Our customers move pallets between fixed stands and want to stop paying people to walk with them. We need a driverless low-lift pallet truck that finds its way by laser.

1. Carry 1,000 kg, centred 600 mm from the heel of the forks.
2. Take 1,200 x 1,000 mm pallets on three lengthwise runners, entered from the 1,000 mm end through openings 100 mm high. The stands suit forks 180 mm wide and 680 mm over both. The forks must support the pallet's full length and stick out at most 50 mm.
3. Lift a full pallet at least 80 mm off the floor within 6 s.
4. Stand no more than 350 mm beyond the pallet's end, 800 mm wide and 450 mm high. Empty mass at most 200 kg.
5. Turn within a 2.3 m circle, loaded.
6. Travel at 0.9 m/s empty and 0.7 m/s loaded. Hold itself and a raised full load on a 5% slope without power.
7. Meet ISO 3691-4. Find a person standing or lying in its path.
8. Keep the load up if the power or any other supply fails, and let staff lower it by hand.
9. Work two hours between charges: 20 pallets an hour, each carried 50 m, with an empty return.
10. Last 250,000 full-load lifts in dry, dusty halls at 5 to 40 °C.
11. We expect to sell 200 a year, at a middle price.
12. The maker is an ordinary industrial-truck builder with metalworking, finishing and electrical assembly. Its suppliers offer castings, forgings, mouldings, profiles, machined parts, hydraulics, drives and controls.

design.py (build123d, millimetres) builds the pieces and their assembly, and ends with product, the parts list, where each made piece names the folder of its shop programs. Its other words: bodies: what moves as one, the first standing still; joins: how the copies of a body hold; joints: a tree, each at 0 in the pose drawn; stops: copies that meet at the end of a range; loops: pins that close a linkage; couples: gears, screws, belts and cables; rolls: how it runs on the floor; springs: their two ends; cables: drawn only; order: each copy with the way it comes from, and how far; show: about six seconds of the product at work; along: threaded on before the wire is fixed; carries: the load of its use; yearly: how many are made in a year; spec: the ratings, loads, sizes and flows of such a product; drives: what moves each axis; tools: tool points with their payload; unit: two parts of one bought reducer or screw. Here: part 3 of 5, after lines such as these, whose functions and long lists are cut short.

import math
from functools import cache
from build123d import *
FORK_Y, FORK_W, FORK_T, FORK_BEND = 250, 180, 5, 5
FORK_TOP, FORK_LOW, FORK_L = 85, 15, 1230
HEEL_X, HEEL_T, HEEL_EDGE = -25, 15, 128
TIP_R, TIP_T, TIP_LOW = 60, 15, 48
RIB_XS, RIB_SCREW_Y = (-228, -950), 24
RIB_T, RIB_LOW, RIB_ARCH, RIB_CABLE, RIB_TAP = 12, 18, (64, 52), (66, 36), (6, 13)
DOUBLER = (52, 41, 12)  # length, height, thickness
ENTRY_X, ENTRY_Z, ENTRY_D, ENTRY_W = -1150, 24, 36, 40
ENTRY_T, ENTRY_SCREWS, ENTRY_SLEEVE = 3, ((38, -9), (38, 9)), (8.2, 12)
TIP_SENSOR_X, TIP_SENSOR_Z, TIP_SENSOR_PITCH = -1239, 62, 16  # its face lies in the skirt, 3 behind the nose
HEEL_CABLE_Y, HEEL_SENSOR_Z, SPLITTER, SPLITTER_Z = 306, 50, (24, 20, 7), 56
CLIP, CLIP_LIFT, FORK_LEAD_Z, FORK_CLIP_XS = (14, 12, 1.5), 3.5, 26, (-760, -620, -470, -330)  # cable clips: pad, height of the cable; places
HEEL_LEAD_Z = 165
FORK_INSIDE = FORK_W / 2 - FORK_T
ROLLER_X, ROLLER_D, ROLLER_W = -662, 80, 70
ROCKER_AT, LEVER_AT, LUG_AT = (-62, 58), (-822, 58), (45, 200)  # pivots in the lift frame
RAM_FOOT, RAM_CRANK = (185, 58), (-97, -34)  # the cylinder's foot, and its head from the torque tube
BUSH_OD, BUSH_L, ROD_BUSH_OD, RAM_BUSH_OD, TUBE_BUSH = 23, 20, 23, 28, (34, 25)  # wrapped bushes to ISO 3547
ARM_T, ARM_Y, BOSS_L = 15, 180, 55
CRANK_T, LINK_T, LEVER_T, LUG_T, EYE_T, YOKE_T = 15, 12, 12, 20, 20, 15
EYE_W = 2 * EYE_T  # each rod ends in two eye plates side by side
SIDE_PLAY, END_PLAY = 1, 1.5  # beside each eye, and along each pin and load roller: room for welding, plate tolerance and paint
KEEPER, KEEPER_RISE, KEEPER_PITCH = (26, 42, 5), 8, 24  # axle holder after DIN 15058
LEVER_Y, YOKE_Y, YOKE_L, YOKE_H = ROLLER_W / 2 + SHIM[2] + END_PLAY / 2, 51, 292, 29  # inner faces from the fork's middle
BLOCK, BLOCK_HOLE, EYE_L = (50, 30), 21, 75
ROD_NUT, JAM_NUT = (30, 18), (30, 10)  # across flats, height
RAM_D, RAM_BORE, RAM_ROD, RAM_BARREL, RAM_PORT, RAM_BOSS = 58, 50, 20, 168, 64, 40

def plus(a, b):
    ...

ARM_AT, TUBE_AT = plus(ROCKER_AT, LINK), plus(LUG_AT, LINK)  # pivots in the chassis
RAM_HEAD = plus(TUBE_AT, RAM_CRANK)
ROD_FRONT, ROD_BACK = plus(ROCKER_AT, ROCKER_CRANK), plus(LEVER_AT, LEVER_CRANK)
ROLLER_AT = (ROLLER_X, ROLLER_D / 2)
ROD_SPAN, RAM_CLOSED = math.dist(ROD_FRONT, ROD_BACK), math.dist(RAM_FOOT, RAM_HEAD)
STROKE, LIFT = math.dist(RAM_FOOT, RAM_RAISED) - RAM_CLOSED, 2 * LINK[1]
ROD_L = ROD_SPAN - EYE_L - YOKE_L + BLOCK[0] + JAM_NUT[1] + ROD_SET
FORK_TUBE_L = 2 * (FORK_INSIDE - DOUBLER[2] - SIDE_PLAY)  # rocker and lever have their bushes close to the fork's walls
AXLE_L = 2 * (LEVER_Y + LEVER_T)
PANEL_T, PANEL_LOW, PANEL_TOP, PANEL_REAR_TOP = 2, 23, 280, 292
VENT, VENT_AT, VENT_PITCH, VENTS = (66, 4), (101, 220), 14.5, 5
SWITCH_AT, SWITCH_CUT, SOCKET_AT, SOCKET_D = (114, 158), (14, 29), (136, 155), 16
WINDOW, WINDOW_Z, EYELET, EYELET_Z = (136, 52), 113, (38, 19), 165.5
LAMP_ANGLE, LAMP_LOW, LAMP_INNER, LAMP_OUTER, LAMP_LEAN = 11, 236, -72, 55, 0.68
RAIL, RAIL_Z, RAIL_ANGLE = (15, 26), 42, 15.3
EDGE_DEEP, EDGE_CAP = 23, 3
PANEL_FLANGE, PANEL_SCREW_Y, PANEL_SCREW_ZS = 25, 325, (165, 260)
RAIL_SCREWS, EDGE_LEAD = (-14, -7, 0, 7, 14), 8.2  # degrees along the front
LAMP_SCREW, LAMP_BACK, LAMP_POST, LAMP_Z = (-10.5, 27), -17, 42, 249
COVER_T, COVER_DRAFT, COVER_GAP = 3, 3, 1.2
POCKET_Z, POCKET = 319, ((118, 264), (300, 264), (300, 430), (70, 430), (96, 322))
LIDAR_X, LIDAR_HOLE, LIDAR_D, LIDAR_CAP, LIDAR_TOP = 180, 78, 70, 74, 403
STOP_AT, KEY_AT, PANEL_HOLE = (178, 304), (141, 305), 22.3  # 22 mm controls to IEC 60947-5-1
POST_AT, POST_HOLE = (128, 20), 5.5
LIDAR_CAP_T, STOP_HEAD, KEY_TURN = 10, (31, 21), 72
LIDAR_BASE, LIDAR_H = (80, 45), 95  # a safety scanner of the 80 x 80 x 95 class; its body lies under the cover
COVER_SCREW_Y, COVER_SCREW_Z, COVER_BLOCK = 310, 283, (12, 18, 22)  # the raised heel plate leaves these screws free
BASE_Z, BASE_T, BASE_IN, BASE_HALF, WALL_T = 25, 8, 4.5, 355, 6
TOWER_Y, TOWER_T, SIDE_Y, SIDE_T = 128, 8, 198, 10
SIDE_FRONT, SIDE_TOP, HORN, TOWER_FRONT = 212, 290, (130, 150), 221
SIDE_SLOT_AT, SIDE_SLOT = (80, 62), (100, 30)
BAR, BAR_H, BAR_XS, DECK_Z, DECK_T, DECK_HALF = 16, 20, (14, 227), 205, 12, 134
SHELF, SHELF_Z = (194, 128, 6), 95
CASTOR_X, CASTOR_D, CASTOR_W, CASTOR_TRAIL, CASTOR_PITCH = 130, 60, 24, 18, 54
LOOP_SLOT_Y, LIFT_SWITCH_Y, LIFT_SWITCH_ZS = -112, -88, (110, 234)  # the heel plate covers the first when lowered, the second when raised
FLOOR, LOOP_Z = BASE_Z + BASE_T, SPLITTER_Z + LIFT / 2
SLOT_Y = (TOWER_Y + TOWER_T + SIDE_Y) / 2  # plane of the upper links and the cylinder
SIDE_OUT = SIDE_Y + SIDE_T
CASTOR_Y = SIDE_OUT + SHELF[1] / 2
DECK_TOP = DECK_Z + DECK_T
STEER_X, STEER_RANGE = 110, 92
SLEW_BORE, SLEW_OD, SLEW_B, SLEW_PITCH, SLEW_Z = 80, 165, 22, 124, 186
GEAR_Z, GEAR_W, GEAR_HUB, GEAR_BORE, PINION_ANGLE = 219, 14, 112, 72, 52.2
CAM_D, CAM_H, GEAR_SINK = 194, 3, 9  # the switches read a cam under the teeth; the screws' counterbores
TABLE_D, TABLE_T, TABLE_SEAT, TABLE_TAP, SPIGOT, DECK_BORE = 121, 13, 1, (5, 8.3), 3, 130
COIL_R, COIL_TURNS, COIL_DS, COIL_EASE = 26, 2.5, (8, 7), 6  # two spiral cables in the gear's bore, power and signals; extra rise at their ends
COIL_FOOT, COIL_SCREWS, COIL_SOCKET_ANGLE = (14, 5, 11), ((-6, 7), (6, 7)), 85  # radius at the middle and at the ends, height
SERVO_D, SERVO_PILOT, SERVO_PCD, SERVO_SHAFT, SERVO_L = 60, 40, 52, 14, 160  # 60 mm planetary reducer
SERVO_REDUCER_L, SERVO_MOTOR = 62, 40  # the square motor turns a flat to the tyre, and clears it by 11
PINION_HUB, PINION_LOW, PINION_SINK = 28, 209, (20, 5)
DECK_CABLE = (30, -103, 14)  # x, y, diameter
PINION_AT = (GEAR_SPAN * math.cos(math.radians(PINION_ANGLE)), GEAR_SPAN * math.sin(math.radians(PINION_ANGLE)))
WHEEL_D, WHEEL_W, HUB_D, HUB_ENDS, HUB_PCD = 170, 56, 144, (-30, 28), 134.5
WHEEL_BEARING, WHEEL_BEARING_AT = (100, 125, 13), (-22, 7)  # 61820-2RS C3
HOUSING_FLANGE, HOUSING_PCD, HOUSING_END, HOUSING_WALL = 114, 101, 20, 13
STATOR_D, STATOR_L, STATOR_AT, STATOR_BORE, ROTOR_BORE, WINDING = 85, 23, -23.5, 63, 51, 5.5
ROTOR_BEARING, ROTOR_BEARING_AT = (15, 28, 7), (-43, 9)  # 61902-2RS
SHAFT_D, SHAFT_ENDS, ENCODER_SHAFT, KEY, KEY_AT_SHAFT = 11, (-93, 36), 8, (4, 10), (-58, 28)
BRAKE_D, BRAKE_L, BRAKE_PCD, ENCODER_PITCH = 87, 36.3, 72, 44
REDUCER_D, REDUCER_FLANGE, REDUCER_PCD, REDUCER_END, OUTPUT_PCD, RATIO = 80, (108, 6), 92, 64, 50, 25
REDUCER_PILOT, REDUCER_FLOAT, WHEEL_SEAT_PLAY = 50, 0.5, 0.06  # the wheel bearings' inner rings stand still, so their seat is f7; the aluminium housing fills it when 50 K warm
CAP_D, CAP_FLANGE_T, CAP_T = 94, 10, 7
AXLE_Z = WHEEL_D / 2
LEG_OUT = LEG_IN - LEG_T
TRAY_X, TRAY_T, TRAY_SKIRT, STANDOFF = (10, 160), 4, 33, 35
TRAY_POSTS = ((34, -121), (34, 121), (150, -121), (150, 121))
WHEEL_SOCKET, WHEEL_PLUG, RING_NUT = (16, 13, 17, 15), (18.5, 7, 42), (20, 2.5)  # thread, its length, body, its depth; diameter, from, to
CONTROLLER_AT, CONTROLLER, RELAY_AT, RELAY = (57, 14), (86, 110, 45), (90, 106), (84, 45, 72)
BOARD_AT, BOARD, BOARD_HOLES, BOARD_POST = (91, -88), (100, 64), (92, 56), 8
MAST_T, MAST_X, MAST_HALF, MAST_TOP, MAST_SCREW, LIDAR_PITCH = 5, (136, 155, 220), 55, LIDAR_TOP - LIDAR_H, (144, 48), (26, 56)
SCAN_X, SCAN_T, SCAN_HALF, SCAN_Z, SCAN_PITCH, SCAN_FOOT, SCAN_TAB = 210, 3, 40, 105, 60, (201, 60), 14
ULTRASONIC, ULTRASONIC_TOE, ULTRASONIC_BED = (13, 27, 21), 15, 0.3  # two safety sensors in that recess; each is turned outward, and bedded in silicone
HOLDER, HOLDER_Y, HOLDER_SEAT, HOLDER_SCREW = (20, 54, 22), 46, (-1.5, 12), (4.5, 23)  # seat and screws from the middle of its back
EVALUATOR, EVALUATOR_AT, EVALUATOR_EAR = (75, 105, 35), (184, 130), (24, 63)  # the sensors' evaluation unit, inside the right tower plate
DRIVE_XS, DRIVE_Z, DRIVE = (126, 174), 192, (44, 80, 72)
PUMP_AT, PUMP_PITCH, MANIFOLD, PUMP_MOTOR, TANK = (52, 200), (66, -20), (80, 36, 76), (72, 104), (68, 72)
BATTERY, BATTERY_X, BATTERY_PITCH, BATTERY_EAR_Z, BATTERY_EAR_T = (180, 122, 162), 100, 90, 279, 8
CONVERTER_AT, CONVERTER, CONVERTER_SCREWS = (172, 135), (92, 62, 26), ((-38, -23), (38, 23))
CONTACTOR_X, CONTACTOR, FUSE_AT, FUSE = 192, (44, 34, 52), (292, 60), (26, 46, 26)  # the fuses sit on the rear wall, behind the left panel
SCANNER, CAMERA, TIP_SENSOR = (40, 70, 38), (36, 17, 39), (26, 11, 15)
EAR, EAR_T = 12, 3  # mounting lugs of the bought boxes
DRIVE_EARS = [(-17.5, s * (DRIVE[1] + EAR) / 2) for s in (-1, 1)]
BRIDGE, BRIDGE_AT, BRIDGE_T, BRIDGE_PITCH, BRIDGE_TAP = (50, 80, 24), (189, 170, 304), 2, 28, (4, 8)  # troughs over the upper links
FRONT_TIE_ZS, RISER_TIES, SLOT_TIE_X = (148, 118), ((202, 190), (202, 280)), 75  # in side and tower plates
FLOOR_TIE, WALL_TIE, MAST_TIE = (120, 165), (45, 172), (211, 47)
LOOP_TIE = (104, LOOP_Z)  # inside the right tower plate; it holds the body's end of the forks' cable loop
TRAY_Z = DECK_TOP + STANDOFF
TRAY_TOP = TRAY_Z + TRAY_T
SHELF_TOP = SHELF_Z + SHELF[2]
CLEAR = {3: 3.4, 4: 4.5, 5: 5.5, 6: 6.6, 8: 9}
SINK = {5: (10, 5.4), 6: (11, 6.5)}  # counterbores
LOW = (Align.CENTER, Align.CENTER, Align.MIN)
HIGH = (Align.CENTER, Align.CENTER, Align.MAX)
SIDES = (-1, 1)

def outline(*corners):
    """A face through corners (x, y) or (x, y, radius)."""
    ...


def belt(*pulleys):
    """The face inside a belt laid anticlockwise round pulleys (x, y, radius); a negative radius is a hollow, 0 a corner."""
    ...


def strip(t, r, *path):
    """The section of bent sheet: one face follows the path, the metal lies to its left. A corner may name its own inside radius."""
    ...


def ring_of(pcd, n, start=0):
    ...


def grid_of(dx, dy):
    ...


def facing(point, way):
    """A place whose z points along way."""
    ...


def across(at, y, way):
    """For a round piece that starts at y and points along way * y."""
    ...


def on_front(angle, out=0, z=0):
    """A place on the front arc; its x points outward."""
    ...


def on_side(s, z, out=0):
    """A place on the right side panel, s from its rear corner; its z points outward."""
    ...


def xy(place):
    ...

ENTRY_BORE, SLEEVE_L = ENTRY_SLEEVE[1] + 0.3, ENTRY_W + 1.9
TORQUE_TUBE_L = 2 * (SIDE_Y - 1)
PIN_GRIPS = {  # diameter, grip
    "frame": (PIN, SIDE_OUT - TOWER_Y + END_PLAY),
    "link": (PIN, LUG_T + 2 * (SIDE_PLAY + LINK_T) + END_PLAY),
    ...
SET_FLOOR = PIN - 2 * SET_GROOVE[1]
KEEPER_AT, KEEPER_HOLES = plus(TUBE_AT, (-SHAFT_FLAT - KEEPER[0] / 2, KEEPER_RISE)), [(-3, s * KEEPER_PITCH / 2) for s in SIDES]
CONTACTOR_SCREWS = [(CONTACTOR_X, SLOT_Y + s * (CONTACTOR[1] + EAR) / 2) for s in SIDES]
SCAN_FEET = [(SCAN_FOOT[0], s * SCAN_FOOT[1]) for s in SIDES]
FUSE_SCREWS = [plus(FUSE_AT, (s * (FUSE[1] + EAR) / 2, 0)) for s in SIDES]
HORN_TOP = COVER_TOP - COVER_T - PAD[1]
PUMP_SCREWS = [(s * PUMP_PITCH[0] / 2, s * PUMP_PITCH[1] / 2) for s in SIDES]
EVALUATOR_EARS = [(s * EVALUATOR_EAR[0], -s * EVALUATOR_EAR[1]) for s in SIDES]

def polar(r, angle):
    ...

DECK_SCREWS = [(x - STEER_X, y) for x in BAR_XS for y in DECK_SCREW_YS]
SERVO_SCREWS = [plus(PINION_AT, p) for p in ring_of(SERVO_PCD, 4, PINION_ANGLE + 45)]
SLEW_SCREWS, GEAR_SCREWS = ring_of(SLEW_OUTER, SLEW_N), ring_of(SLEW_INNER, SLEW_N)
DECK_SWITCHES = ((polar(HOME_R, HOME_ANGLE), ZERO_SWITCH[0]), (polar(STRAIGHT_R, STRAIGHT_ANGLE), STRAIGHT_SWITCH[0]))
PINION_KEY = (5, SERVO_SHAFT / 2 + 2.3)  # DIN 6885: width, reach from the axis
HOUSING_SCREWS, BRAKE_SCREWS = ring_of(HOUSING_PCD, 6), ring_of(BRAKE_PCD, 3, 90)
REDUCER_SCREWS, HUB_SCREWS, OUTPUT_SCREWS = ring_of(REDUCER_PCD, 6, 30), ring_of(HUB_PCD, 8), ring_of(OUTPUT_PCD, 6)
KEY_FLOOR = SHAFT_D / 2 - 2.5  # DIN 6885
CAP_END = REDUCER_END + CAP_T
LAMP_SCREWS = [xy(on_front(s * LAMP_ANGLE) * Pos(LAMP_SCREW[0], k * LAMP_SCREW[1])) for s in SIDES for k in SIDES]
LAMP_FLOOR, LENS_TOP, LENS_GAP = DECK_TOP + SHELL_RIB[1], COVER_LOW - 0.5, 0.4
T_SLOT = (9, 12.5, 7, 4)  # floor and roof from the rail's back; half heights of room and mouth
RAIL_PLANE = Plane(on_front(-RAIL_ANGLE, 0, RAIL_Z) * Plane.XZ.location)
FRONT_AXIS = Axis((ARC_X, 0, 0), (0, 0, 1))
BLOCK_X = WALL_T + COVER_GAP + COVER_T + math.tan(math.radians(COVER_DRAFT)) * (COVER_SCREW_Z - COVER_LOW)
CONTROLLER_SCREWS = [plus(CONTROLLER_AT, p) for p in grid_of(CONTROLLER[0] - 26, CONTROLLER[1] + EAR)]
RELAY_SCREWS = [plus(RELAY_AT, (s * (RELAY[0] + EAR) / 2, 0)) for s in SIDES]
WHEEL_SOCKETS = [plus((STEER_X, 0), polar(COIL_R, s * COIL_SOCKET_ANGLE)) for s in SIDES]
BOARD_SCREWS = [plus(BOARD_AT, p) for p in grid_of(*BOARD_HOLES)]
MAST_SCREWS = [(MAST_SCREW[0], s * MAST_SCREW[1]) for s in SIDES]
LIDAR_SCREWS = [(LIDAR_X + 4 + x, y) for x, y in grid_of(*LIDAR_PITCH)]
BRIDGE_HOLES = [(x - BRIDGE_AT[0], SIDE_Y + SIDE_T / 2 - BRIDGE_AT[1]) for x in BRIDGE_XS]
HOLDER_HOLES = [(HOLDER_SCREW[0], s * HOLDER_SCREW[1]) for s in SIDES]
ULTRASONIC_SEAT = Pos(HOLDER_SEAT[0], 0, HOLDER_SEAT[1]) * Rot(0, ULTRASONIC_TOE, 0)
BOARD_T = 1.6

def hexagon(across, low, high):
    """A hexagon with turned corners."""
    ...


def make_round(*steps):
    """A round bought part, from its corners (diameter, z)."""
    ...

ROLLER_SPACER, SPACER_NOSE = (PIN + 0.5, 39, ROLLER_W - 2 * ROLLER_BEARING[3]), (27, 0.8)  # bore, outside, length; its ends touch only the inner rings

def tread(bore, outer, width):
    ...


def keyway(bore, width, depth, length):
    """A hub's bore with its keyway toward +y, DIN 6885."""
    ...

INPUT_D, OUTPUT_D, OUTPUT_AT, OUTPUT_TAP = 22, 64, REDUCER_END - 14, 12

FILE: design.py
@cache
def make_reducer_input():
    with BuildPart() as sun:
        add(make_round((0, HOUSING_END + 1), (INPUT_D, HOUSING_END + 1), (INPUT_D, OUTPUT_AT - 8), (INPUT_D + 6, OUTPUT_AT - 8), (INPUT_D + 6, OUTPUT_AT - REDUCER_FLOAT), (0, OUTPUT_AT - REDUCER_FLOAT)))
        with Locations((0, 0, HOUSING_END + 1)):
            add(keyway(SHAFT_D, KEY[0], 1.8, SHAFT_ENDS[1] - HOUSING_END + 1), mode=Mode.SUBTRACT)
    return sun.part


@cache
def make_reducer_output():
    with BuildPart() as carrier:
        add(make_round((0, OUTPUT_AT), (OUTPUT_D, OUTPUT_AT), (OUTPUT_D, REDUCER_END), (24.96, REDUCER_END), (24.96, REDUCER_END + 4), (0, REDUCER_END + 4)))
        with Locations(*[(x, y, REDUCER_END) for x, y in OUTPUT_SCREWS]):
            Hole(3, OUTPUT_TAP)
    return carrier.part


BRAKE_HUB, BRAKE_DISC, BRAKE_GAP = (24, 18), 6, 0.2
DUST_RING, RELEASE, RELEASE_ANGLE = (BRAKE_D - 0.1, 90, 12), (54, 12, 5), 30  # bore, outside, length; reach, width, thickness
ENCODER_SCREWS, ENCODER = [(s * ENCODER_PITCH / 2, 0) for s in SIDES], (36, 10, 14)  # diameter, length, hub


@cache
def make_brake():
    """Armature plate, sleeves and coil body; z = 0 is the friction face of the leg."""
    with BuildPart() as brake:
        with Locations((0, 0, BRAKE_DISC)):
            Cylinder(BRAKE_D / 2, BRAKE_L - BRAKE_DISC, align=LOW)
        chamfer(brake.edges().group_by(Axis.Z)[-1], 1)
        with BuildSketch(Plane.XY.offset(DUST_RING[2] + 8)):  # the hand release, hooked through the slots in side and tower plate; drawn fixed
            add(belt((0, 0, RELEASE[1] / 2), (*polar(RELEASE[0], RELEASE_ANGLE), RELEASE[1] / 2)))
            with Locations(polar(RELEASE[0], RELEASE_ANGLE)):
                Circle(3, mode=Mode.SUBTRACT)
        extrude(amount=RELEASE[2])
        with Locations(*BRAKE_SCREWS):
            Cylinder(4, BRAKE_DISC, align=LOW)
            Hole(2.15)
        Hole(BRAKE_HUB[0] / 2 + 0.5)
        with Locations(*[(x, y, BRAKE_L) for x, y in ENCODER_SCREWS]):
            Hole(1.5, 8)
    return brake.part


@cache
def make_brake_disc():
    with BuildPart() as disc:
        with Locations((0, 0, BRAKE_GAP / 2)):
            Cylinder(BRAKE_PCD / 2 - 5, BRAKE_DISC - BRAKE_GAP, align=LOW)
            Cylinder(BRAKE_HUB[0] / 2, BRAKE_HUB[1], align=LOW)
        add(keyway(SHAFT_D, KEY[0], 1.8, BRAKE_L), mode=Mode.SUBTRACT)
    return disc.part


@cache
def make_encoder():
    with BuildPart() as case:
        Cylinder(ENCODER[0] / 2, ENCODER[1], align=LOW)
        with BuildSketch():
            SlotCenterToCenter(ENCODER_PITCH, 7)
        extrude(amount=2)
        Cylinder(ENCODER[2] / 2 + 0.05, ENCODER[1] - 1.5, align=LOW, mode=Mode.SUBTRACT)
        with Locations(*ENCODER_SCREWS):
            Hole(CLEAR[3] / 2)
    return case.part


SERVO_HOLES, SERVO_TAP = ring_of(SERVO_PCD, 4, 45), 12
SERVO_KEY_Z, SERVO_END = PINION_LOW + 9.5 - DECK_Z, GEAR_Z + GEAR_W - PINION_SINK[1] - 0.5 - DECK_Z


@cache
def make_steering_servo():
    """Reducer and motor hang under the flange at z = 0."""
    with BuildPart() as servo:
        add(make_round((17.1, -20), (17.1, 3), (SERVO_PILOT - 0.04, 3), (SERVO_PILOT - 0.04, 0), (SERVO_D, 0), (SERVO_D, 2 - SERVO_REDUCER_L), (SERVO_D - 4, -SERVO_REDUCER_L), (0, -SERVO_REDUCER_L), (0, -20)))
        with BuildSketch(Plane.XY.offset(-SERVO_L)):
            RectangleRounded(SERVO_MOTOR, SERVO_MOTOR, 5)
        extrude(amount=SERVO_L - SERVO_REDUCER_L)
        with Locations(*SERVO_HOLES):
            Hole(2.5, SERVO_TAP)
    return servo.part


@cache
def make_servo_shaft():
    shoulder, d = PINION_LOW - DECK_Z, SERVO_SHAFT - 0.02
    with BuildPart() as shaft:
        add(make_round((0, -19.9), (17, -19.9), (17, shoulder), (d, shoulder), (d, SERVO_END - 0.5), (d - 1, SERVO_END), (5, SERVO_END), (5, SERVO_END - 12.5), (0, SERVO_END - 12.5)))
        with BuildSketch(Plane.YZ.offset(SERVO_SHAFT / 2 - 3)):
            with Locations((0, SERVO_KEY_Z)):
                SlotOverall(16, PINION_KEY[0], rotation=90)
        extrude(amount=PINION_KEY[0], mode=Mode.SUBTRACT)
    return shaft.part


CASTOR_PLATE, CASTOR_RACE, CASTOR_AXLE, CASTOR_CHEEK = 6, (52, 12), 10, 4
CASTOR_PIVOT, CASTOR_STUD, CASTOR_PIN, CASTOR_SWING = (42, 46), (12, 40), 8, 6  # the wheel rises and falls by 6 mm
CASTOR_SPRING, CASTOR_SEAT = (11, 18), (24, 40)  # bore and outside; where it stands on the arm
CASTOR_ROOF, CASTOR_ARM_HALF = SHELF_Z - CASTOR_PLATE - 0.1 - CASTOR_RACE[1], CASTOR_W / 2 + 0.5 + CASTOR_CHEEK


@cache
def make_castor_plate():
    with BuildPart() as plate:
        with BuildSketch():
            RectangleRounded(CASTOR_PITCH + 16, CASTOR_PITCH + 16, 8)
            with GridLocations(CASTOR_PITCH, CASTOR_PITCH, 2, 2):
                Circle(3, mode=Mode.SUBTRACT)
        extrude(amount=-CASTOR_PLATE)
        add(make_round((0, -CASTOR_PLATE), (20, -CASTOR_PLATE), (20, -CASTOR_PLATE - CASTOR_RACE[1] - 0.2), (28, -CASTOR_PLATE - CASTOR_RACE[1] - 0.2), (28, -CASTOR_PLATE - CASTOR_RACE[1] - 3), (0, -CASTOR_PLATE - CASTOR_RACE[1] - 3)))
    return plate.part


@cache
def make_castor_fork():
    """On the floor, about the swivel. It carries the arm's pivot, and two studs that end its swing."""
    half, nose = CASTOR_ARM_HALF + 0.1 + CASTOR_CHEEK, CASTOR_PIVOT[0] + 7
    with BuildPart() as fork:
        with BuildSketch(Plane.XZ):
            add(belt((*CASTOR_STUD, 7), (*CASTOR_PIVOT, 7), (nose, CASTOR_ROOF + 6, 0), (-8, CASTOR_ROOF + 6, 0)))
        extrude(amount=half, both=True)
        Box(4 * nose, 2 * (half - CASTOR_CHEEK), CASTOR_ROOF, align=LOW, mode=Mode.SUBTRACT)
        with Locations((0, 0, CASTOR_ROOF + CASTOR_RACE[1])):
            Cylinder(CASTOR_RACE[0] / 2, CASTOR_RACE[1], align=HIGH)
            Hole(10.05, CASTOR_RACE[1])
        with Locations((CASTOR_SEAT[0], 0, CASTOR_ROOF)):
            Cylinder(CASTOR_SPRING[0] / 2 - 0.5, 4, align=HIGH)
        with Locations(across(CASTOR_PIVOT, -half, 1)):
            Cylinder(CASTOR_PIN / 2, 2 * half, align=LOW)
        with Locations(*[across(CASTOR_STUD, s * half, -s) for s in SIDES]):
            Cylinder(CASTOR_PIN / 2, 2 * CASTOR_CHEEK, align=LOW)
    return fork.part


@cache
def make_castor_arm():
    axle, swing = (-CASTOR_TRAIL, CASTOR_D / 2), 2 * math.dist(CASTOR_PIVOT, CASTOR_STUD) * math.sin(math.radians(CASTOR_SWING / 2))
    with BuildPart() as arm:
        with BuildSketch(Plane.XZ):
            add([belt((*axle, 9), (*CASTOR_STUD, 12)), belt((*CASTOR_STUD, 12), (*CASTOR_PIVOT, 7))])
            with Locations(CASTOR_PIVOT):
                Circle(CASTOR_PIN / 2 + 0.05, mode=Mode.SUBTRACT)
            with Locations(CASTOR_STUD):
                Circle(CASTOR_PIN / 2 + swing, mode=Mode.SUBTRACT)
        extrude(amount=CASTOR_ARM_HALF, both=True)
        Box(4 * CASTOR_D, CASTOR_W + 1, CASTOR_ROOF, align=LOW, mode=Mode.SUBTRACT)
        with Locations((CASTOR_SEAT[0], 0, CASTOR_SEAT[1])):
            Box(CASTOR_SPRING[1], CASTOR_W + 1, CASTOR_CHEEK, align=HIGH)
            Cylinder(CASTOR_SPRING[0] / 2 - 0.5, 4, align=LOW)
        with Locations(across(axle, 0, 1)):
            Cylinder(CASTOR_AXLE / 2, 2 * CASTOR_ARM_HALF)
    return arm.part


@cache
def make_castor_wheel():
    return tread(CASTOR_AXLE + 0.1, CASTOR_D, CASTOR_W)


RAM_FLOOR, RAM_PISTON, G_QUARTER = RAM_PORT + 8, 14, 13.16
RAM_VENT = 3  # the rod side breathes through the barrel's underside, to the end of the stroke


@cache
def make_cylinder_barrel():
    """z runs from the foot's pin toward the head. The port, G1/4, looks along -y."""
    roof = RAM_FLOOR + 0.5 + RAM_PISTON + STROKE
    with BuildPart() as barrel:
        add(make_round((0, 24), (RAM_D - 6, 24), (RAM_D, 27), (RAM_D, RAM_BARREL - 2), (RAM_D - 4, RAM_BARREL), (RAM_ROD + 0.1, RAM_BARREL), (RAM_ROD + 0.1, roof), (RAM_BORE + 0.1, roof), (RAM_BORE + 0.1, RAM_FLOOR), (6, RAM_FLOOR), (6, RAM_PORT - 3), (0, RAM_PORT - 3)))
        with BuildSketch(Plane.XZ):
            add(belt((0, 0, 20), (20, 25, 0), (-20, 25, 0)))
            Circle(RAM_BUSH_OD / 2, mode=Mode.SUBTRACT)
        extrude(amount=LUG_T / 2, both=True)
        with Locations(facing((0, 2 - RAM_D / 2, RAM_PORT), (0, -1, 0))):
            Cylinder(10, 3, align=LOW, mode=Mode.SUBTRACT)
            Cylinder(3, RAM_D / 2, align=HIGH, mode=Mode.SUBTRACT)
            Cylinder(G_QUARTER / 2, 12, align=HIGH, mode=Mode.SUBTRACT)
        with Locations(facing((-RAM_BORE / 2, 0, roof), (-1, 0, 0))):
            Cylinder(RAM_VENT / 2, 2 * (RAM_D - RAM_BORE), mode=Mode.SUBTRACT)
    return barrel.part


@cache
def make_cylinder_rod():
    low = RAM_FLOOR + 0.5
    with BuildPart() as rod:
        add(make_round((0, low), (RAM_BORE, low), (RAM_BORE, low + RAM_PISTON), (RAM_ROD, low + RAM_PISTON), (RAM_ROD, RAM_CLOSED - 21), (RAM_ROD - 2, RAM_CLOSED - 16), (0, RAM_CLOSED - 16)))
        with BuildSketch(Plane.XZ):
            with Locations((0, RAM_CLOSED)):
                Circle(20)
                Circle(RAM_BUSH_OD / 2, mode=Mode.SUBTRACT)
        extrude(amount=LUG_T / 2, both=True)
    return rod.part


FITTING_L, BURST_NECK, BURST_HEX, HOSE_D, HOSE_BEND = 28, 19, (19, 12), 8, 40  # the valve's hexagon stands clear of the side plate; DN4 hose and its least radius
BURST_L = BURST_NECK + BURST_HEX[1]


@cache
def make_burst_valve():
    """It shuts if the hose breaks, so the load stays up."""
    with BuildPart() as valve:
        add(make_round((0, -10), (G_QUARTER, -10), (G_QUARTER, 0), (18, 0), (18, BURST_NECK), (0, BURST_NECK)))
        add(hexagon(BURST_HEX[0], BURST_NECK, BURST_L))
        with Locations((0, 0, BURST_L)):
            Hole(G_QUARTER / 2, 11)
        Hole(2)
    return valve.part


@cache
def make_hose_end():
    with BuildPart() as end:
        add(make_round((0, -10), (G_QUARTER, -10), (G_QUARTER, 0), (15, 0), (15, FITTING_L), (0, FITTING_L)))
        add(hexagon(17, 0, 8))
        Hole(2)
    return end.part


PUMP_GRIP, PUMP_PORT, PUMP_VALVE, VALVE_D = 40, -14, (19, VENT_AT[1] - VENT_PITCH - PUMP_AT[1]), 24
PUMP_ELBOW, PUMP_SENSOR = (24, MANIFOLD[2] + 11), (33, 44, 69)  # where the hose and the pressure sensor's lead begin


@cache
def make_power_pack():
    """z = 0 is the mounting face, y is up: the motor stands on the valve block and the tank hangs under it. Valve and hose elbow stand on the outer face."""
    with BuildPart() as block:
        Box(*MANIFOLD, align=LOW)
        with Locations((*PUMP_VALVE, MANIFOLD[2])):
            Cylinder(VALVE_D / 2, 32, align=LOW)
            Cylinder(7, 52, align=LOW)
        with BuildSketch(block.faces().sort_by(Axis.Z)[-1]):  # a 3 mm key through the panel's second slot turns the knob, and lets the forks down without power
            RegularPolygon(1.5, 6, major_radius=False)
        extrude(amount=-5, mode=Mode.SUBTRACT)
        with Locations((PUMP_PORT, 0, MANIFOLD[2])):
            Cylinder(8, 20, align=LOW)
        for x, length, z in ((PUMP_PORT, *PUMP_ELBOW), PUMP_SENSOR):
            with Locations(facing((x, 0, z), (0, 1, 0))):
                Cylinder(6, length, align=LOW)
        for s, (d, length) in zip(SIDES, (TANK, PUMP_MOTOR)):
            add(Pos(0, s * MANIFOLD[1] / 2, MANIFOLD[2] / 2 + 1) * Rot(-90 * s, 0, 0) * make_round((0, 0), (d, 0), (d, length - 5), (d - 10, length), (0, length)))
        with Locations(*[(x, y, MANIFOLD[2]) for x, y in PUMP_SCREWS]):
            CounterBoreHole(CLEAR[6] / 2, SINK[6][0] / 2, MANIFOLD[2] - PUMP_GRIP)
    return block.part


# ================================================================ bought electrics
def housed(size, holes, d=4, plugs=()):
    """A case on z = 0, with a lug for each screw and sockets (x, y, length, width) on its lid."""
    with BuildPart() as case:
        with BuildSketch():
            RectangleRounded(size[0], size[1], 3)
        extrude(amount=size[2])
        chamfer(case.edges().group_by(Axis.Z)[-1], 1)
        with BuildSketch():
            for x, y in holes:
                root = (x, 0) if abs(y) > size[1] / 2 else (0, y)
                add(belt((*root, 4.5), (x, y, 4.5)))
            with Locations(*holes):
                Circle(CLEAR[d] / 2, mode=Mode.SUBTRACT)
        extrude(amount=EAR_T)
        for x, y, length, width in plugs:
            with Locations((x, y, size[2])):
                Box(length, width, PLUG, align=LOW)
    return case.part


PLUG = 8


def ears(size, along_x=False):
    return [(s * (size[0] + EAR) / 2, 0) if along_x else (0, s * (size[1] + EAR) / 2) for s in SIDES]


@cache
def make_servo_drive():
    with BuildPart() as drive:
        add(housed(DRIVE, DRIVE_EARS))
        with Locations((-2, DRIVE[1] / 2, 42)):
            Box(22, 2 * PLUG, 52)  # terminals on top
        with Locations(*[(-DRIVE[0] / 2, 0, z) for z in range(12, DRIVE[2] - 4, 8)]):
            Box(16, DRIVE[1], 4, mode=Mode.SUBTRACT)  # cooling fins
    return drive.part


@cache
def make_controller():
    return housed(CONTROLLER, grid_of(CONTROLLER[0] - 26, CONTROLLER[1] + EAR), plugs=((26, 0, 16, 80), (-10, -40, 40, 14)))


@cache
def make_safety_relay():
    return housed(RELAY, ears(RELAY, along_x=True))


@cache
def make_contactor():
    return housed(CONTACTOR, ears(CONTACTOR), plugs=((-12, 0, 12, 14), (12, 0, 12, 14)))


@cache
def make_fuse_box():
    return housed(FUSE, ears(FUSE), plugs=((0, -14, 18, 10), (0, 14, 18, 10)))


CONVERTER_HOLES = [(x, -z) for x, z in CONVERTER_SCREWS]


@cache
def make_converter():
    with BuildPart() as converter:
        Box(*CONVERTER, align=LOW)
        with Locations(*[(0, y, CONVERTER[2]) for y in range(-24, 25, 8)]):
            Box(CONVERTER[0], 4, 12, mode=Mode.SUBTRACT)  # cooling fins
        with Locations(*CONVERTER_HOLES):
            Hole(2, 10)
    return converter.part


BATTERY_Y, BATTERY_PLUG = SIDE_OUT + BATTERY_EAR_T - 1, (10, 32, 44, 250, 170)  # depth, width, height; y and z: it passes the shell's rib
BATTERY_HANDLE = (124, 36, 8)  # length, height, thickness


@cache
def make_battery():
    """It stands on the shelf, and a lug holds it to the side plate. With the cover off it lifts straight out by its handle."""
    top = SHELF_TOP + BATTERY[2]
    with BuildPart() as battery:
        with BuildSketch(Plane.XY.offset(SHELF_TOP)):
            with Locations((BATTERY_X, BATTERY_Y + BATTERY[1] / 2)):
                RectangleRounded(BATTERY[0], BATTERY[1], 6)
        extrude(amount=BATTERY[2])
        with BuildSketch(Plane.XZ.offset(-SIDE_OUT)):
            with Locations((BATTERY_X, top + 8)):
                RectangleRounded(BATTERY_PITCH + 24, 2 * (BATTERY_EAR_Z - top) + 2, 6)
            with Locations(*[(BATTERY_X + s * BATTERY_PITCH / 2, BATTERY_EAR_Z) for s in SIDES]):
                Circle(CLEAR[6] / 2, mode=Mode.SUBTRACT)
        extrude(amount=-BATTERY_EAR_T)
        long, high, t = BATTERY_HANDLE
        with BuildSketch(Plane.XZ.offset(-BATTERY_Y - BATTERY[1] / 2)):
            add(Pos(BATTERY_X, top) * strip(t, 6, (long / 2, 0), (long / 2, high), (-long / 2, high), (-long / 2, 0)))
        extrude(amount=t / 2, both=True)
        with Locations((BATTERY_X + (BATTERY[0] + BATTERY_PLUG[0]) / 2, *BATTERY_PLUG[3:])):
            Box(*BATTERY_PLUG[:3])
    return battery.part


LIDAR_HOLES = [(x - LIDAR_X, y) for x, y in LIDAR_SCREWS]


@cache
def make_lidar_base():
    with BuildPart() as base:
        with BuildSketch():
            RectangleRounded(LIDAR_BASE[0], LIDAR_BASE[0], 8)
        extrude(amount=LIDAR_BASE[1])
        with Locations(*LIDAR_HOLES):
            Hole(2, 9)
    return base.part


@cache
def make_lidar_cap():
    with BuildPart() as cap:
        with BuildSketch():
            RectangleRounded(LIDAR_CAP, LIDAR_CAP, 18)
        extrude(amount=LIDAR_CAP_T)
        fillet(cap.edges().group_by(Axis.Z)[-1], 6)
    return cap.part


SCANNER_EARS = [(s * SCAN_PITCH / 2, 0) for s in SIDES]


@cache
def make_scanner():
    """z looks forward, y is up; the window's room lies between foot and lid."""
    with BuildPart() as scanner:
        add(housed(SCANNER, SCANNER_EARS, 3))
        with Locations((0, WINDOW_Z - SCAN_Z, EAR_T + 1)):
            Box(SCANNER[0], 36, SCANNER[2], align=LOW, mode=Mode.SUBTRACT)
    return scanner.part


@cache
def make_camera():
    with BuildPart() as camera:
        add(housed(CAMERA, SCANNER_EARS, 3))
        with Locations(*[(s * 9, 0, CAMERA[2]) for s in SIDES]):
            Hole(4, 1)  # lenses
    return camera.part


@cache
def make_ultrasonic_sensor():
    """z looks along the beam. It stands upright, so that the beam is wide and flat."""
    with BuildPart() as sensor:
        with BuildSketch():
            RectangleRounded(*ULTRASONIC[:2], 3)
        extrude(amount=ULTRASONIC[2])
    return sensor.part


@cache
def make_evaluation_unit():
    return housed(EVALUATOR, EVALUATOR_EARS)


@cache
def make_tip_sensor():
    with BuildPart() as sensor:
        Box(*TIP_SENSOR, align=HIGH)
        with GridLocations(TIP_SENSOR_PITCH, 0, 2, 1):
            Hole(CLEAR[3] / 2)
    return sensor.part


@cache
def make_splitter():
    with BuildPart() as splitter:
        Box(*SPLITTER, align=LOW)
        fillet(splitter.edges().filter_by(Axis.Z), 2)
    return splitter.part


@cache
def make_barrel_sensor(d, thread, tail):
    """A threaded barrel, screwed in until its hexagon seats on z = 0."""
    with BuildPart() as sensor:
        Cylinder(d / 2, thread, align=HIGH)
        add(hexagon(d + 1.5, 0, tail))
    return sensor.part


@cache
def make_deck_switch(d, length):
    """Threaded all along, with its face at z = 0: it is screwed in to its gap, and a nut locks it."""
    return make_round((0, 0), (d - 1, 0), (d, -0.5), (d, -length), (0, -length))


@cache
def make_coil_foot():
    """Moulded over the joints of the wheel's six leads with the two spiral cables, whose lower ends it holds."""
    middle, end, high = COIL_FOOT
    with BuildPart() as foot:
        with BuildSketch():
            add(belt((0, -COIL_R, end), (0, 0, middle), (0, COIL_R, end), (0, 0, middle)))
            with Locations(*COIL_SCREWS):
                Circle(CLEAR[4] / 2, mode=Mode.SUBTRACT)
        extrude(amount=high)
    return foot.part


@cache
def make_wheel_socket():
    """Its flange lies under the tray, and its spiral cable leaves sideways."""
    (d, length, body, deep), flange = WHEEL_SOCKET, RING_NUT[0]
    return make_round((0, -deep), (body, -deep), (body, -2), (flange, -2), (flange, 0), (d, 0), (d, length), (0, length))


@cache
def make_wheel_plug():
    (d, length, *_), (outer, low, top) = WHEEL_SOCKET, WHEEL_PLUG
    return make_round((0, length), (d, length), (d, low), (outer, low), (outer, top - 6), (outer - 4, top), (0, top))


BARREL_D, BARREL_L, BARREL_NUT = 22, 36, (27, 5)


def control(collar, bore=0):
    """A 22 mm panel control: collar, thread and contact block."""
    return make_round((0, -BARREL_L), (BARREL_D - 2, -BARREL_L), (BARREL_D - 2, -14), (BARREL_D, -14), (BARREL_D, 0), (29, 0), (29, collar - 1), (27, collar), (0, collar))


@cache
def make_stop_body():
    return control(7)


@cache
def make_stop_head():
    d, top = STOP_HEAD
    with BuildPart() as head:
        add(make_round((0, 7), (20, 7), (20, 11), (d, 11), (d, top), (0, top)))
        fillet(head.edges().group_by(Axis.Z)[-1], 7)
    return head.part


@cache
def make_start_cap():
    with BuildPart() as cap:
        with Locations((0, 0, 7)):
            Cylinder(12.5, 12, align=LOW)
        fillet(cap.edges().group_by(Axis.Z)[-1], 4)
    return cap.part


BLADE, BOW, BOW_EYE, KEY_RING = (7, 2, 22), (24, 20), 15, 12.5


@cache
def make_key_switch():
    with BuildPart() as switch:
        add(control(9))
        with Locations((0, 0, 9)):
            Box(*BLADE, align=HIGH, mode=Mode.SUBTRACT)
    return switch.part


@cache
def make_key_blade():
    with BuildPart() as blade:
        Box(*BLADE, align=HIGH)
    return blade.part


@cache
def make_key_bow():
    with BuildPart() as bow:
        with BuildSketch(Plane.XZ):
            RectangleRounded(*BOW, 6, align=(Align.CENTER, Align.MIN))
            with Locations((0, BOW_EYE)):
                Circle(2, mode=Mode.SUBTRACT)
        extrude(amount=2, both=True)
    return bow.part


@cache
def make_key_ring():
    with BuildPart() as ring:
        Torus(KEY_RING, 0.8)
    return ring.part


@cache
def make_main_switch():
    wide, high = SWITCH_CUT
    with BuildPart() as switch:
        Box(wide + 3, high + 3, 2, align=LOW)
        fillet(switch.edges().filter_by(Axis.Z), 1)
        Box(wide - 0.3, high - 0.3, 18, align=HIGH)
        with BuildSketch(Plane.YZ):
            add(outline((-11, 2), (11, 2), (11, 6), (0, 3), (-11, 2.6)))  # the rocker
            for s in SIDES:  # snap wedges
                add(outline((s * (high / 2 - 0.2), -PANEL_T), (s * (high / 2 + 0.5), -PANEL_T - 0.4), (s * (high / 2 - 0.2), -10)))
        extrude(amount=wide / 2 - 2, both=True)
    return switch.part


SOCKET_SHAPE = ((0, -7.5), (SOCKET_D, -7.5), (SOCKET_D, -2.5), (19, -2.5), (19, 0), (SOCKET_D, 0), (SOCKET_D, 9), (13.2, 9), (13.2, 1), (0, 1))
SPEAKER_SHAPE = ((0, 8), (8, 7), (44, 0), (50, 0), (50, 2), (44, 3), (30, 12), (30, 20), (0, 20))


EDGE_FRONT, EDGE_HALF, EDGE_ROOM = RAIL[0] + EDGE_DEEP, 12, (12, 15, 4)


@cache
def make_safety_edge():
    (floor, roof, room, mouth), back = T_SLOT, RAIL[0]
    upper = ((floor + 0.5, room), (roof, room), (roof, mouth), (back, mouth), (back, 9), (back + 7, 9), (back + 9, EDGE_HALF, 1), (EDGE_FRONT, EDGE_HALF, 7))
    with BuildPart() as edge:
        with BuildSketch(RAIL_PLANE):
            add(outline(*upper, *((x, -z, *r) for x, z, *r in upper[::-1])))
            with Locations((EDGE_FRONT - 10, 0)):
                RectangleRounded(*EDGE_ROOM, mode=Mode.SUBTRACT)  # the contact strips lie in this room
        revolve(axis=FRONT_AXIS, revolution_arc=2 * RAIL_ANGLE)
    return edge.part


@cache
def make_edge_cap():
    """It closes an end of the edge and of its rail."""
    half = RAIL[1] / 2
    with BuildPart() as cap:
        with BuildSketch():
            add(outline((0, -half, 1), (EDGE_FRONT, -half, 8), (EDGE_FRONT, half, 8), (0, half, 1)))
        extrude(amount=EDGE_CAP)
        fillet(cap.edges().group_by(Axis.Z)[-1], 0.8)
        with BuildSketch():
            with Locations((EDGE_FRONT - 10, 0)):
                RectangleRounded(EDGE_ROOM[0] - 0.2, EDGE_ROOM[1] - 0.2, EDGE_ROOM[2])  # its plug
        extrude(amount=-8)
    return cap.part


# ================================================================ where each copy stands; of a pair, the right one (-y) comes first
def plate(at, y, t):
    """For a plate sketched in (x, z): its middle lies at y."""
    return Pos(at[0], y + t / 2, at[1]) * Rot(90, 0, 0)


def ends(at, y, length, inset=0):
    """Both ends of a tube, pointing inward."""
    return [across(at, y + k * (length / 2 - inset), -k) for k in SIDES]


def on(place, points, z=0, flip=False):
    return [place * Pos(x, y, z) * Rot(180 * flip, 0, 0) for x, y in points]


HOME, FLIP, STAND = Location(), Rot(180, 0, 0), Plane.YZ.location
FORKS = [s * FORK_Y for s in SIDES]
RODS = [Pos(ROD_BACK[0], y, ROD_BACK[1]) * Rot(0, -math.degrees(math.atan2(ROD_FRONT[1] - ROD_BACK[1], ROD_FRONT[0] - ROD_BACK[0])), 0) for y in FORKS]
RAM_TILT = math.atan2(RAM_HEAD[0] - RAM_FOOT[0], RAM_HEAD[1] - RAM_FOOT[1])
RAM = Pos(RAM_FOOT[0], -SLOT_Y, RAM_FOOT[1]) * Rot(0, math.degrees(RAM_TILT), 0)
RAM_INLET = RAM * Pos(0, 2 - RAM_D / 2, RAM_PORT) * Rot(90, 0, 0)
STEER, AXLE = Pos(STEER_X, 0, 0), Pos(STEER_X, 0, AXLE_Z) * Rot(-90, 0, 0)
SERVO = STEER * Pos(*PINION_AT, DECK_Z) * Rot(0, 0, PINION_ANGLE)
BRAKE = AXLE * Pos(0, 0, LEG_OUT) * Rot(0, 180, 0)
CASTORS = [Pos(CASTOR_X, s * CASTOR_Y, 0) for s in SIDES]
PUMP = Pos(PUMP_AT[0], -SIDE_OUT, PUMP_AT[1]) * Rot(90, 0, 0)
DRIVES = [Pos(x, -SIDE_OUT, DRIVE_Z) * Rot(90, 0, 0) for x in DRIVE_XS]
LAMPS = [on_front(s * LAMP_ANGLE) for s in SIDES]
LAMP_BOARDS = [at * Pos(LAMP_BACK - BOARD_T, 0, LAMP_Z) * STAND for at in LAMPS]
SCANNERS = [Pos(SCAN_X + SCAN_T, 0, z) * STAND for z in (SCAN_Z, EYELET_Z)]
HOLDERS = [Pos(SCAN_X + SCAN_T, s * HOLDER_Y, WINDOW_Z) * STAND * Rot(0, 0, 90 - 90 * s) for s in SIDES]
EVALUATOR_PLACE = across(EVALUATOR_AT, -TOWER_Y, 1)
LIDAR = Pos(LIDAR_X, 0, MAST_TOP)
STOPS = [Pos(STOP_AT[0], s * STOP_AT[1], POCKET_Z) for s in SIDES]
KEY_SWITCH, START = Pos(KEY_AT[0], -KEY_AT[1], POCKET_Z) * Rot(0, 0, KEY_TURN), Pos(*KEY_AT, POCKET_Z)
RING = KEY_SWITCH * Pos(0, 0, 9 + BOW_EYE) * Rot(0, 25, 0) * Pos(-KEY_RING, 0, 0)
KEYS = [KEY_SWITCH * Pos(0, 0, 9), RING * Pos(-KEY_RING, 0, 0) * Rot(0, 15, 0) * Pos(0, 0, -BOW_EYE)]
SOCKET_PLACE = on_side(*SOCKET_AT, -PANEL_T)
DOUBLERS = [(at, y + k * (FORK_INSIDE - DOUBLER[2] / 2)) for y in FORKS for at in (ROCKER_AT, LEVER_AT) for k in SIDES]
BOSS_Y, LEVER_MIDDLE, BEARING_Y = ARM_Y + ARM_T - BOSS_L / 2, LEVER_Y + LEVER_T / 2, ROLLER_W / 2
LINK_OUT = LUG_T / 2 + SIDE_PLAY + LINK_T
BOARD_Z = TRAY_TOP + BOARD_POST
GRUB = 12
HEEL_FACE = HEEL_X + HEEL_T

PINS = {  # under the head
    "frame": [across(ARM_AT, s * SIDE_OUT, -s) for s in SIDES],
    "link": [across(LUG_AT, s * (SLOT_Y + LINK_OUT), -s) for s in SIDES],
    "foot": [across(RAM_FOOT, -SIDE_OUT, 1)],
    "ram": [across(RAM_HEAD, -SLOT_Y - LINK_OUT, 1)],
    "crank": [across(ROD_FRONT, s * (FORK_Y + EYE_W / 2 + SIDE_PLAY + CRANK_T), -s) for s in SIDES],
    "yoke": [across(ROD_BACK, s * (FORK_Y + YOKE_Y + YOKE_T), -s) for s in SIDES],
}
PINS = {kind: [at * Pos(0, 0, -END_PLAY / 2) for at in places] for kind, places in PINS.items()}  # in the middle of their play

CLIPS = {kind: [at * Pos(0, 0, PIN_GRIPS[kind][1] + 0.05) * Rot(0, 0, 90) for at in places] for kind, places in PINS.items()}
KEEPER_PLACE = plate(KEEPER_AT, -SIDE_OUT - KEEPER[2] / 2, KEEPER[2])
FUSE_PLACE = Pos(WALL_T, *FUSE_AT) * STAND * Rot(0, 0, 90)
SWITCHES, PLUGS = [STEER * Pos(*at, 0) for at, _ in DECK_SWITCHES], on(HOME, WHEEL_SOCKETS, TRAY_Z)
X, Y, Z, REAR, RIGHT, DOWN = [1, 0, 0], [0, 1, 0], [0, 0, 1], [-1, 0, 0], [0, -1, 0], [0, 0, -1]
HANDS = ("right", "left")

TIES = {  # the copy that each is pushed into, where, the way of its leads, and the way that it stands
    **{f"{level} {hand} {name}": (f"{name.capitalize()} plate-{k + 1}", (x, SIDES[k] * y, z), Y, X)
       for name, x, y in (("side", SIDE_FRONT, SIDE_Y + SIDE_T / 2), ("tower", TOWER_FRONT, TOWER_Y + TOWER_T / 2)) for k, hand in enumerate(HANDS) for level, z in zip(("upper", "lower"), FRONT_TIE_ZS)},
    **{f"{level} riser": ("Side plate-2", (x, SIDE_OUT, z), Z, Y) for level, (x, z) in zip(("lower", "upper"), RISER_TIES)},
    "slot": ("Side plate-2", (SLOT_TIE_X, SIDE_Y + SIDE_T / 2, SIDE_SLOT_AT[1] - SIDE_SLOT[1] / 2), Y, Z),
    "floor": ("Base plate-1", (*FLOOR_TIE, FLOOR), X, Z),
    **{f"{hand} wall": ("Rear wall-1", (WALL_T, s * WALL_TIE[0], WALL_TIE[1]), Y, X) for s, hand in zip(SIDES, HANDS)},
    **{f"{hand} mast": ("Lidar bracket-1", (MAST_TIE[0], s * MAST_TIE[1], MAST_TOP - MAST_T), Y, DOWN) for s, hand in zip(SIDES, HANDS)},
    "loop": ("Tower plate-1", (LOOP_TIE[0], -TOWER_Y, LOOP_TIE[1]), X, Y),
}

AT = {
    # chassis
    "Rear wall": [STAND],
    "Side plate": [plate((0, 0), s * (SIDE_Y + SIDE_T / 2), SIDE_T) for s in SIDES],
    "Tower plate": [plate((0, 0), s * (TOWER_Y + TOWER_T / 2), TOWER_T) for s in SIDES],
    "Cross bar": [Pos(x, 0, DECK_Z) for x in BAR_XS],
    "Shelf": [at * Pos(0, 0, SHELF_TOP) for at in CASTORS],
    "Ram boss": [across(RAM_FOOT, -SIDE_Y, 1), across(RAM_FOOT, -TOWER_Y - TOWER_T, -1)],
    "Ram bush": [across(at, -SLOT_Y - BUSH_L / 2, 1) for at in (RAM_FOOT, RAM_HEAD)],
    "Castor plate": [at * Pos(0, 0, SHELF_Z) for at in CASTORS],
    "Castor spring": [at * Pos(CASTOR_SEAT[0], 0, CASTOR_SEAT[1]) for at in CASTORS],
    "Castor wheel": [at * Pos(-CASTOR_TRAIL, 0, CASTOR_D / 2) * Rot(90, 0, 0) for at in CASTORS],
    # lift frame
    "Fork": [Pos(0, y, 0) for y in FORKS],
    "Tip plate": [Pos(0, y, FORK_TOP - TIP_T) for y in FORKS],
    "Lift lug": [plate((0, 0), s * SLOT_Y, LUG_T) for s in SIDES],
    "Doubler": [plate(at, y, DOUBLER[2]) for at, y in DOUBLERS],
    "Fork rib": [Pos(x - RIB_T / 2, y, 0) * STAND for y in FORKS for x in RIB_XS],
    "Entry bracket": [Pos(ENTRY_X, y, ENTRY_Z) for y in FORKS],
    "Entry roller": [across((ENTRY_X, ENTRY_Z), y - ENTRY_W / 2, 1) for y in FORKS],
    "Entry sleeve": [across((ENTRY_X, ENTRY_Z), y - SLEEVE_L / 2, 1) for y in FORKS],
    "Entry nut": [across((ENTRY_X, ENTRY_Z), y + ENTRY_W / 2 + 1 + ENTRY_T, 1) for y in FORKS],
    "Tip sensor": [Pos(TIP_SENSOR_X, y, FORK_TOP - TIP_T) for y in FORKS],
    "Lug bush": [across(LUG_AT, s * SLOT_Y - BUSH_L / 2, 1) for s in SIDES],
    "Fork pin": [across(at, y - FORK_W / 2, 1) for y in FORKS for at in (ROCKER_AT, LEVER_AT)],
    "Cable clip": [across((x, FORK_LEAD_Z), s * (FORK_Y + FORK_INSIDE), -s) for s in SIDES for x in FORK_CLIP_XS]
    + [Pos(HEEL_FACE, s * y, z) * STAND * Rot(0, 0, turn) for s in SIDES for y, z, turn in ((HEEL_CABLE_Y, 85, 90), (205, HEEL_LEAD_Z, 0))] + [Pos(HEEL_FACE, -50, SPLITTER_Z + 7) * STAND],
    # linkage
    "Link plate": [plate(TUBE_AT, s * SLOT_Y + k * (LINK_OUT - LINK_T / 2), LINK_T) for s in SIDES for k in SIDES],
    "Tube bush": ends(TUBE_AT, 0, TORQUE_TUBE_L, 1),
    "Rocker tube": [across(ROCKER_AT, y - FORK_TUBE_L / 2, 1) for y in FORKS],
    "Rocker arm": [plate(ROCKER_AT, s * (ARM_Y + ARM_T / 2), ARM_T) for s in SIDES],
    "Rocker boss": [across(ARM_AT, s * BOSS_Y - BOSS_L / 2, 1) for s in SIDES],
    "Rocker crank": [plate(ROCKER_AT, y + k * (EYE_W / 2 + SIDE_PLAY + CRANK_T / 2), CRANK_T) for y in FORKS for k in SIDES],
    "Rocker bush": [at for s in SIDES for at in ends(ROCKER_AT, s * FORK_Y, FORK_TUBE_L, 1) + ends(ARM_AT, s * BOSS_Y, BOSS_L, 1)],
    "Lever tube": [across(LEVER_AT, y - FORK_TUBE_L / 2, 1) for y in FORKS],
    "Lever plate": [plate(LEVER_AT, y + k * LEVER_MIDDLE, LEVER_T) for y in FORKS for k in SIDES],
    "Lever bush": [at for y in FORKS for at in ends(LEVER_AT, y, FORK_TUBE_L, 1)],
    "Roller axle": [across(ROLLER_AT, y - AXLE_L / 2, 1) for y in FORKS],
    "Roller": [across(ROLLER_AT, y, 1) for y in FORKS],
    "Roller bearing": [at for y in FORKS for at in ends(ROLLER_AT, y, ROLLER_W)],
    "Roller shim": [across(ROLLER_AT, y + k * BEARING_Y, k) for y in FORKS for k in SIDES],
    "Roller spacer": [across(ROLLER_AT, y - ROLLER_SPACER[2] / 2, 1) for y in FORKS],
    "Yoke bar": [rod * plate((0, 0), k * (YOKE_Y + YOKE_T / 2), YOKE_T) for rod in RODS for k in SIDES],
    "Yoke block": [rod * Pos(YOKE_L - BLOCK[0] / 2, 0, 0) for rod in RODS],
    "Yoke bush": [rod * across((0, 0), k * YOKE_Y, k) for rod in RODS for k in SIDES],
    "Push rod": [rod * Pos(ROD_SPAN - EYE_L - ROD_L, 0, 0) * STAND for rod in RODS],
    "Rod nut": [rod * Pos(YOKE_L, 0, 0) * STAND for rod in RODS],
    "Jam nut": [rod * Pos(YOKE_L - BLOCK[0] - JAM_NUT[1], 0, 0) * STAND for rod in RODS],
    "Rod eye": [rod * plate((ROD_SPAN, 0), k * EYE_T / 2, EYE_T) for rod in RODS for k in SIDES],
    "Eye bush": [rod * at for rod in RODS for at in ends((ROD_SPAN, 0), 0, EYE_W)],
    # steering and wheel drive
    "Rotor bearing": [AXLE * Pos(0, 0, z) for z in ROTOR_BEARING_AT],
    "Wheel bearing": [AXLE * Pos(0, 0, z) for z in WHEEL_BEARING_AT],
    "Motor winding": [AXLE * Pos(0, 0, STATOR_AT) * FLIP, AXLE * Pos(0, 0, STATOR_AT + STATOR_L)],
    "Shaft key": [AXLE * Pos(0, KEY_FLOOR, z) * Rot(-90, 0, 90) for z in KEY_AT_SHAFT],
    # electrics and skin
    "Lift switch": [Pos(WALL_T, LIFT_SWITCH_Y, z) * STAND for z in LIFT_SWITCH_ZS],
    "Sensor holder": HOLDERS,
    "Ultrasonic sensor": [at * ULTRASONIC_SEAT for at in HOLDERS],
    "Grommet": [Pos(*DECK_CABLE[:2], TRAY_TOP)],
    "Cable bridge": [Pos(BRIDGE_AT[0], s * BRIDGE_AT[1], BRIDGE_AT[2]) * Rot(0, 0, 90 - 90 * s) for s in SIDES],
    "Harness tie": [Plane(at, tuple(along), tuple(up)).location for _, at, along, up in TIES.values()],
    "Ring nut": [at * Pos(0, 0, TRAY_T) for at in PLUGS],
    "Panel screw": [Pos(0, s * PANEL_SCREW_Y, z) * Rot(0, -90, 0) for s in SIDES for z in PANEL_SCREW_ZS],
    "Tray standoff": on(HOME, TRAY_POSTS, DECK_TOP),
    "Board standoff": on(HOME, BOARD_SCREWS, TRAY_TOP),
    "Cover post": [Pos(POST_AT[0], s * POST_AT[1], TRAY_TOP) for s in SIDES],
    "Cover block": [Pos(BLOCK_X, s * COVER_SCREW_Y, COVER_SCREW_Z) for s in SIDES],
    "Cover insert": [Pos(WALL_T, s * COVER_SCREW_Y, COVER_SCREW_Z) * Rot(0, -90, 0) for s in SIDES],
    "Cover pad": [Pos(sum(HORN) / 2, s * (SIDE_Y + SIDE_T / 2), HORN_TOP) * FLIP for s in SIDES],
    "Shell rib": [Pos(0, 0, z) for z in (FLOOR, DECK_TOP)],
    "Edge cap": [on_front(s * RAIL_ANGLE, 0, RAIL_Z) * Rot(-90 * s, 0, 0) for s in SIDES],
    "Control nut": [at * Pos(0, 0, -COVER_T - BARREL_NUT[1]) for at in (*STOPS, KEY_SWITCH, START)],
}

# Screws go in with medium thread locker, but for the cover's, the panels' feet and the boards'.
SCREWS = {  # standard, thread, length; places
    "Rib screw": (("ISO10642", 6, 16), [Pos(x, y + k * RIB_SCREW_Y, FORK_TOP) for y in FORKS for x in RIB_XS for k in SIDES]),
    "Pin set screw": (("ISO4026", 6, GRUB), [Pos(at[0], y, at[1] - SET_FLOOR / 2 - GRUB) * FLIP for at, y in DOUBLERS]),
    "Axle set screw": (("ISO4026", 6, GRUB), [Pos(ROLLER_X + SET_FLOOR / 2 + GRUB, y + k * LEVER_MIDDLE, ROLLER_AT[1]) * STAND for y in FORKS for k in SIDES]),
    "Entry bolt": (("ISO4017", 8, 60), [across((ENTRY_X, ENTRY_Z), y - ENTRY_W / 2 - 1 - ENTRY_T, -1) for y in FORKS]),
    "Entry screw": (("ISO4762", 5, 10), [at for y in FORKS for at in on(Pos(ENTRY_X, y, 0), ENTRY_SCREWS, FORK_TOP - TIP_T - ENTRY_T, True)]),
    "Sensor screw": (("ISO4762", 3, 20), [Pos(TIP_SENSOR_X + k * TIP_SENSOR_PITCH / 2, y, FORK_TOP - TIP_T - TIP_SENSOR[2]) * FLIP for y in FORKS for k in SIDES]),
    "Castor screw": (("ISO10642", 6, 12), [at for castor in CASTORS for at in on(castor, grid_of(CASTOR_PITCH, CASTOR_PITCH), SHELF_TOP)]),
    "Deck screw": (("ISO4762", 6, 20), on(STEER, DECK_SCREWS, DECK_TOP - SINK[6][1])),
    "Slewing screw": (("ISO4762", 5, 25), on(STEER, SLEW_SCREWS, SLEW_Z + SINK[5][1], True)),
    "Gear screw": (("ISO4762", 5, 45), on(STEER, GEAR_SCREWS, GEAR_Z + GEAR_W - GEAR_SINK)),  # class 12.9
    "Servo screw": (("ISO4762", 5, 16), on(STEER, SERVO_SCREWS, DECK_TOP - SINK[5][1])),
    "Pinion screw": (("ISO4762", 5, 12), [SERVO * Pos(0, 0, SERVO_END + 1.5)]),
    "Housing screw": (("ISO4762", 6, 20), on(AXLE, HOUSING_SCREWS, LEG_OUT, True)),
    "Reducer screw": (("ISO4762", 5, 16), on(AXLE, REDUCER_SCREWS, HOUSING_END + REDUCER_FLANGE[1])),
    "Hub screw": (("ISO4762", 5, 20), on(AXLE, HUB_SCREWS, HUB_ENDS[1] + CAP_FLANGE_T)),
    "Output screw": (("ISO10642", 6, 16), on(AXLE, OUTPUT_SCREWS, CAP_END)),
    "Brake screw": (("ISO4762", 4, 45), on(BRAKE, BRAKE_SCREWS, BRAKE_L)),
    "Encoder screw": (("ISO4762", 3, 8), on(BRAKE, ENCODER_SCREWS, BRAKE_L + 2)),
    "Pump screw": (("ISO4762", 6, 50), on(PUMP, PUMP_SCREWS, PUMP_GRIP)),
    "Drive screw": (("ISO4762", 4, 10), [at for drive in DRIVES for at in on(drive, DRIVE_EARS, EAR_T)]),
    "Battery screw": (("ISO4762", 6, 16), [across((BATTERY_X + s * BATTERY_PITCH / 2, BATTERY_EAR_Z), SIDE_OUT + BATTERY_EAR_T, 1) for s in SIDES]),
    "Converter screw": (("ISO4762", 4, 16), [across(plus(CONVERTER_AT, p), TOWER_Y, -1) for p in CONVERTER_SCREWS]),
    "Contactor screw": (("ISO4762", 4, 10), on(HOME, CONTACTOR_SCREWS, FLOOR + EAR_T)),
    "Tray screw": (("ISO4762", 5, 10), on(HOME, TRAY_POSTS, TRAY_TOP)),
    "Box screw": (("ISO4762", 4, 8), on(HOME, CONTROLLER_SCREWS + RELAY_SCREWS, TRAY_TOP + EAR_T)),
    "Fuse screw": (("ISO4762", 4, 8), on(STAND, FUSE_SCREWS, WALL_T + EAR_T)),
    "Keeper screw": (("ISO4762", 6, 12), on(KEEPER_PLACE, KEEPER_HOLES, KEEPER[2])),
    "Coil screw": (("ISO4762", 4, 20), on(STEER, COIL_SCREWS, SLEW_Z + SPIGOT + COIL_FOOT[2])),
    "Bridge screw": (("ISO7380", 4, 8), [at for bridge in AT["Cable bridge"] for at in on(bridge, BRIDGE_HOLES, BRIDGE_T)]),
    "Board screw": (("ISO4762", 3, 6), on(HOME, BOARD_SCREWS, BOARD_Z + BOARD_T)),
    "Mast screw": (("ISO4762", 4, 10), on(HOME, MAST_SCREWS, TRAY_TOP + MAST_T)),
    "Lidar screw": (("ISO4762", 4, 12), on(HOME, LIDAR_SCREWS, MAST_TOP - MAST_T, True)),
    "Post screw": (("ISO7380", 4, 10), on(HOME, [xy(at) for at in AT["Cover post"]], TRAY_Z, True)),
    "Scanner screw": (("ISO4762", 3, 6), [at for unit in SCANNERS for at in on(unit, SCANNER_EARS, EAR_T)]),
    "Holder screw": (("ISO4762", 3, 25), [at for holder in HOLDERS for at in on(holder, HOLDER_HOLES, HOLDER[2])]),
    "Evaluation unit screw": (("ISO4762", 4, 10), on(EVALUATOR_PLACE, EVALUATOR_EARS, EAR_T)),
    "Bracket screw": (("ISO4762", 4, 10), on(HOME, SCAN_FEET, FLOOR + SCAN_T)),
    "Rail screw": (("ISO7380", 5, 10), [on_front(a, -PANEL_T, RAIL_Z) * Rot(0, -90, 0) for a in RAIL_SCREWS]),
    "Lamp screw": (("ISO7380", 4, 8), on(HOME, LAMP_SCREWS, LAMP_FLOOR + 3)),
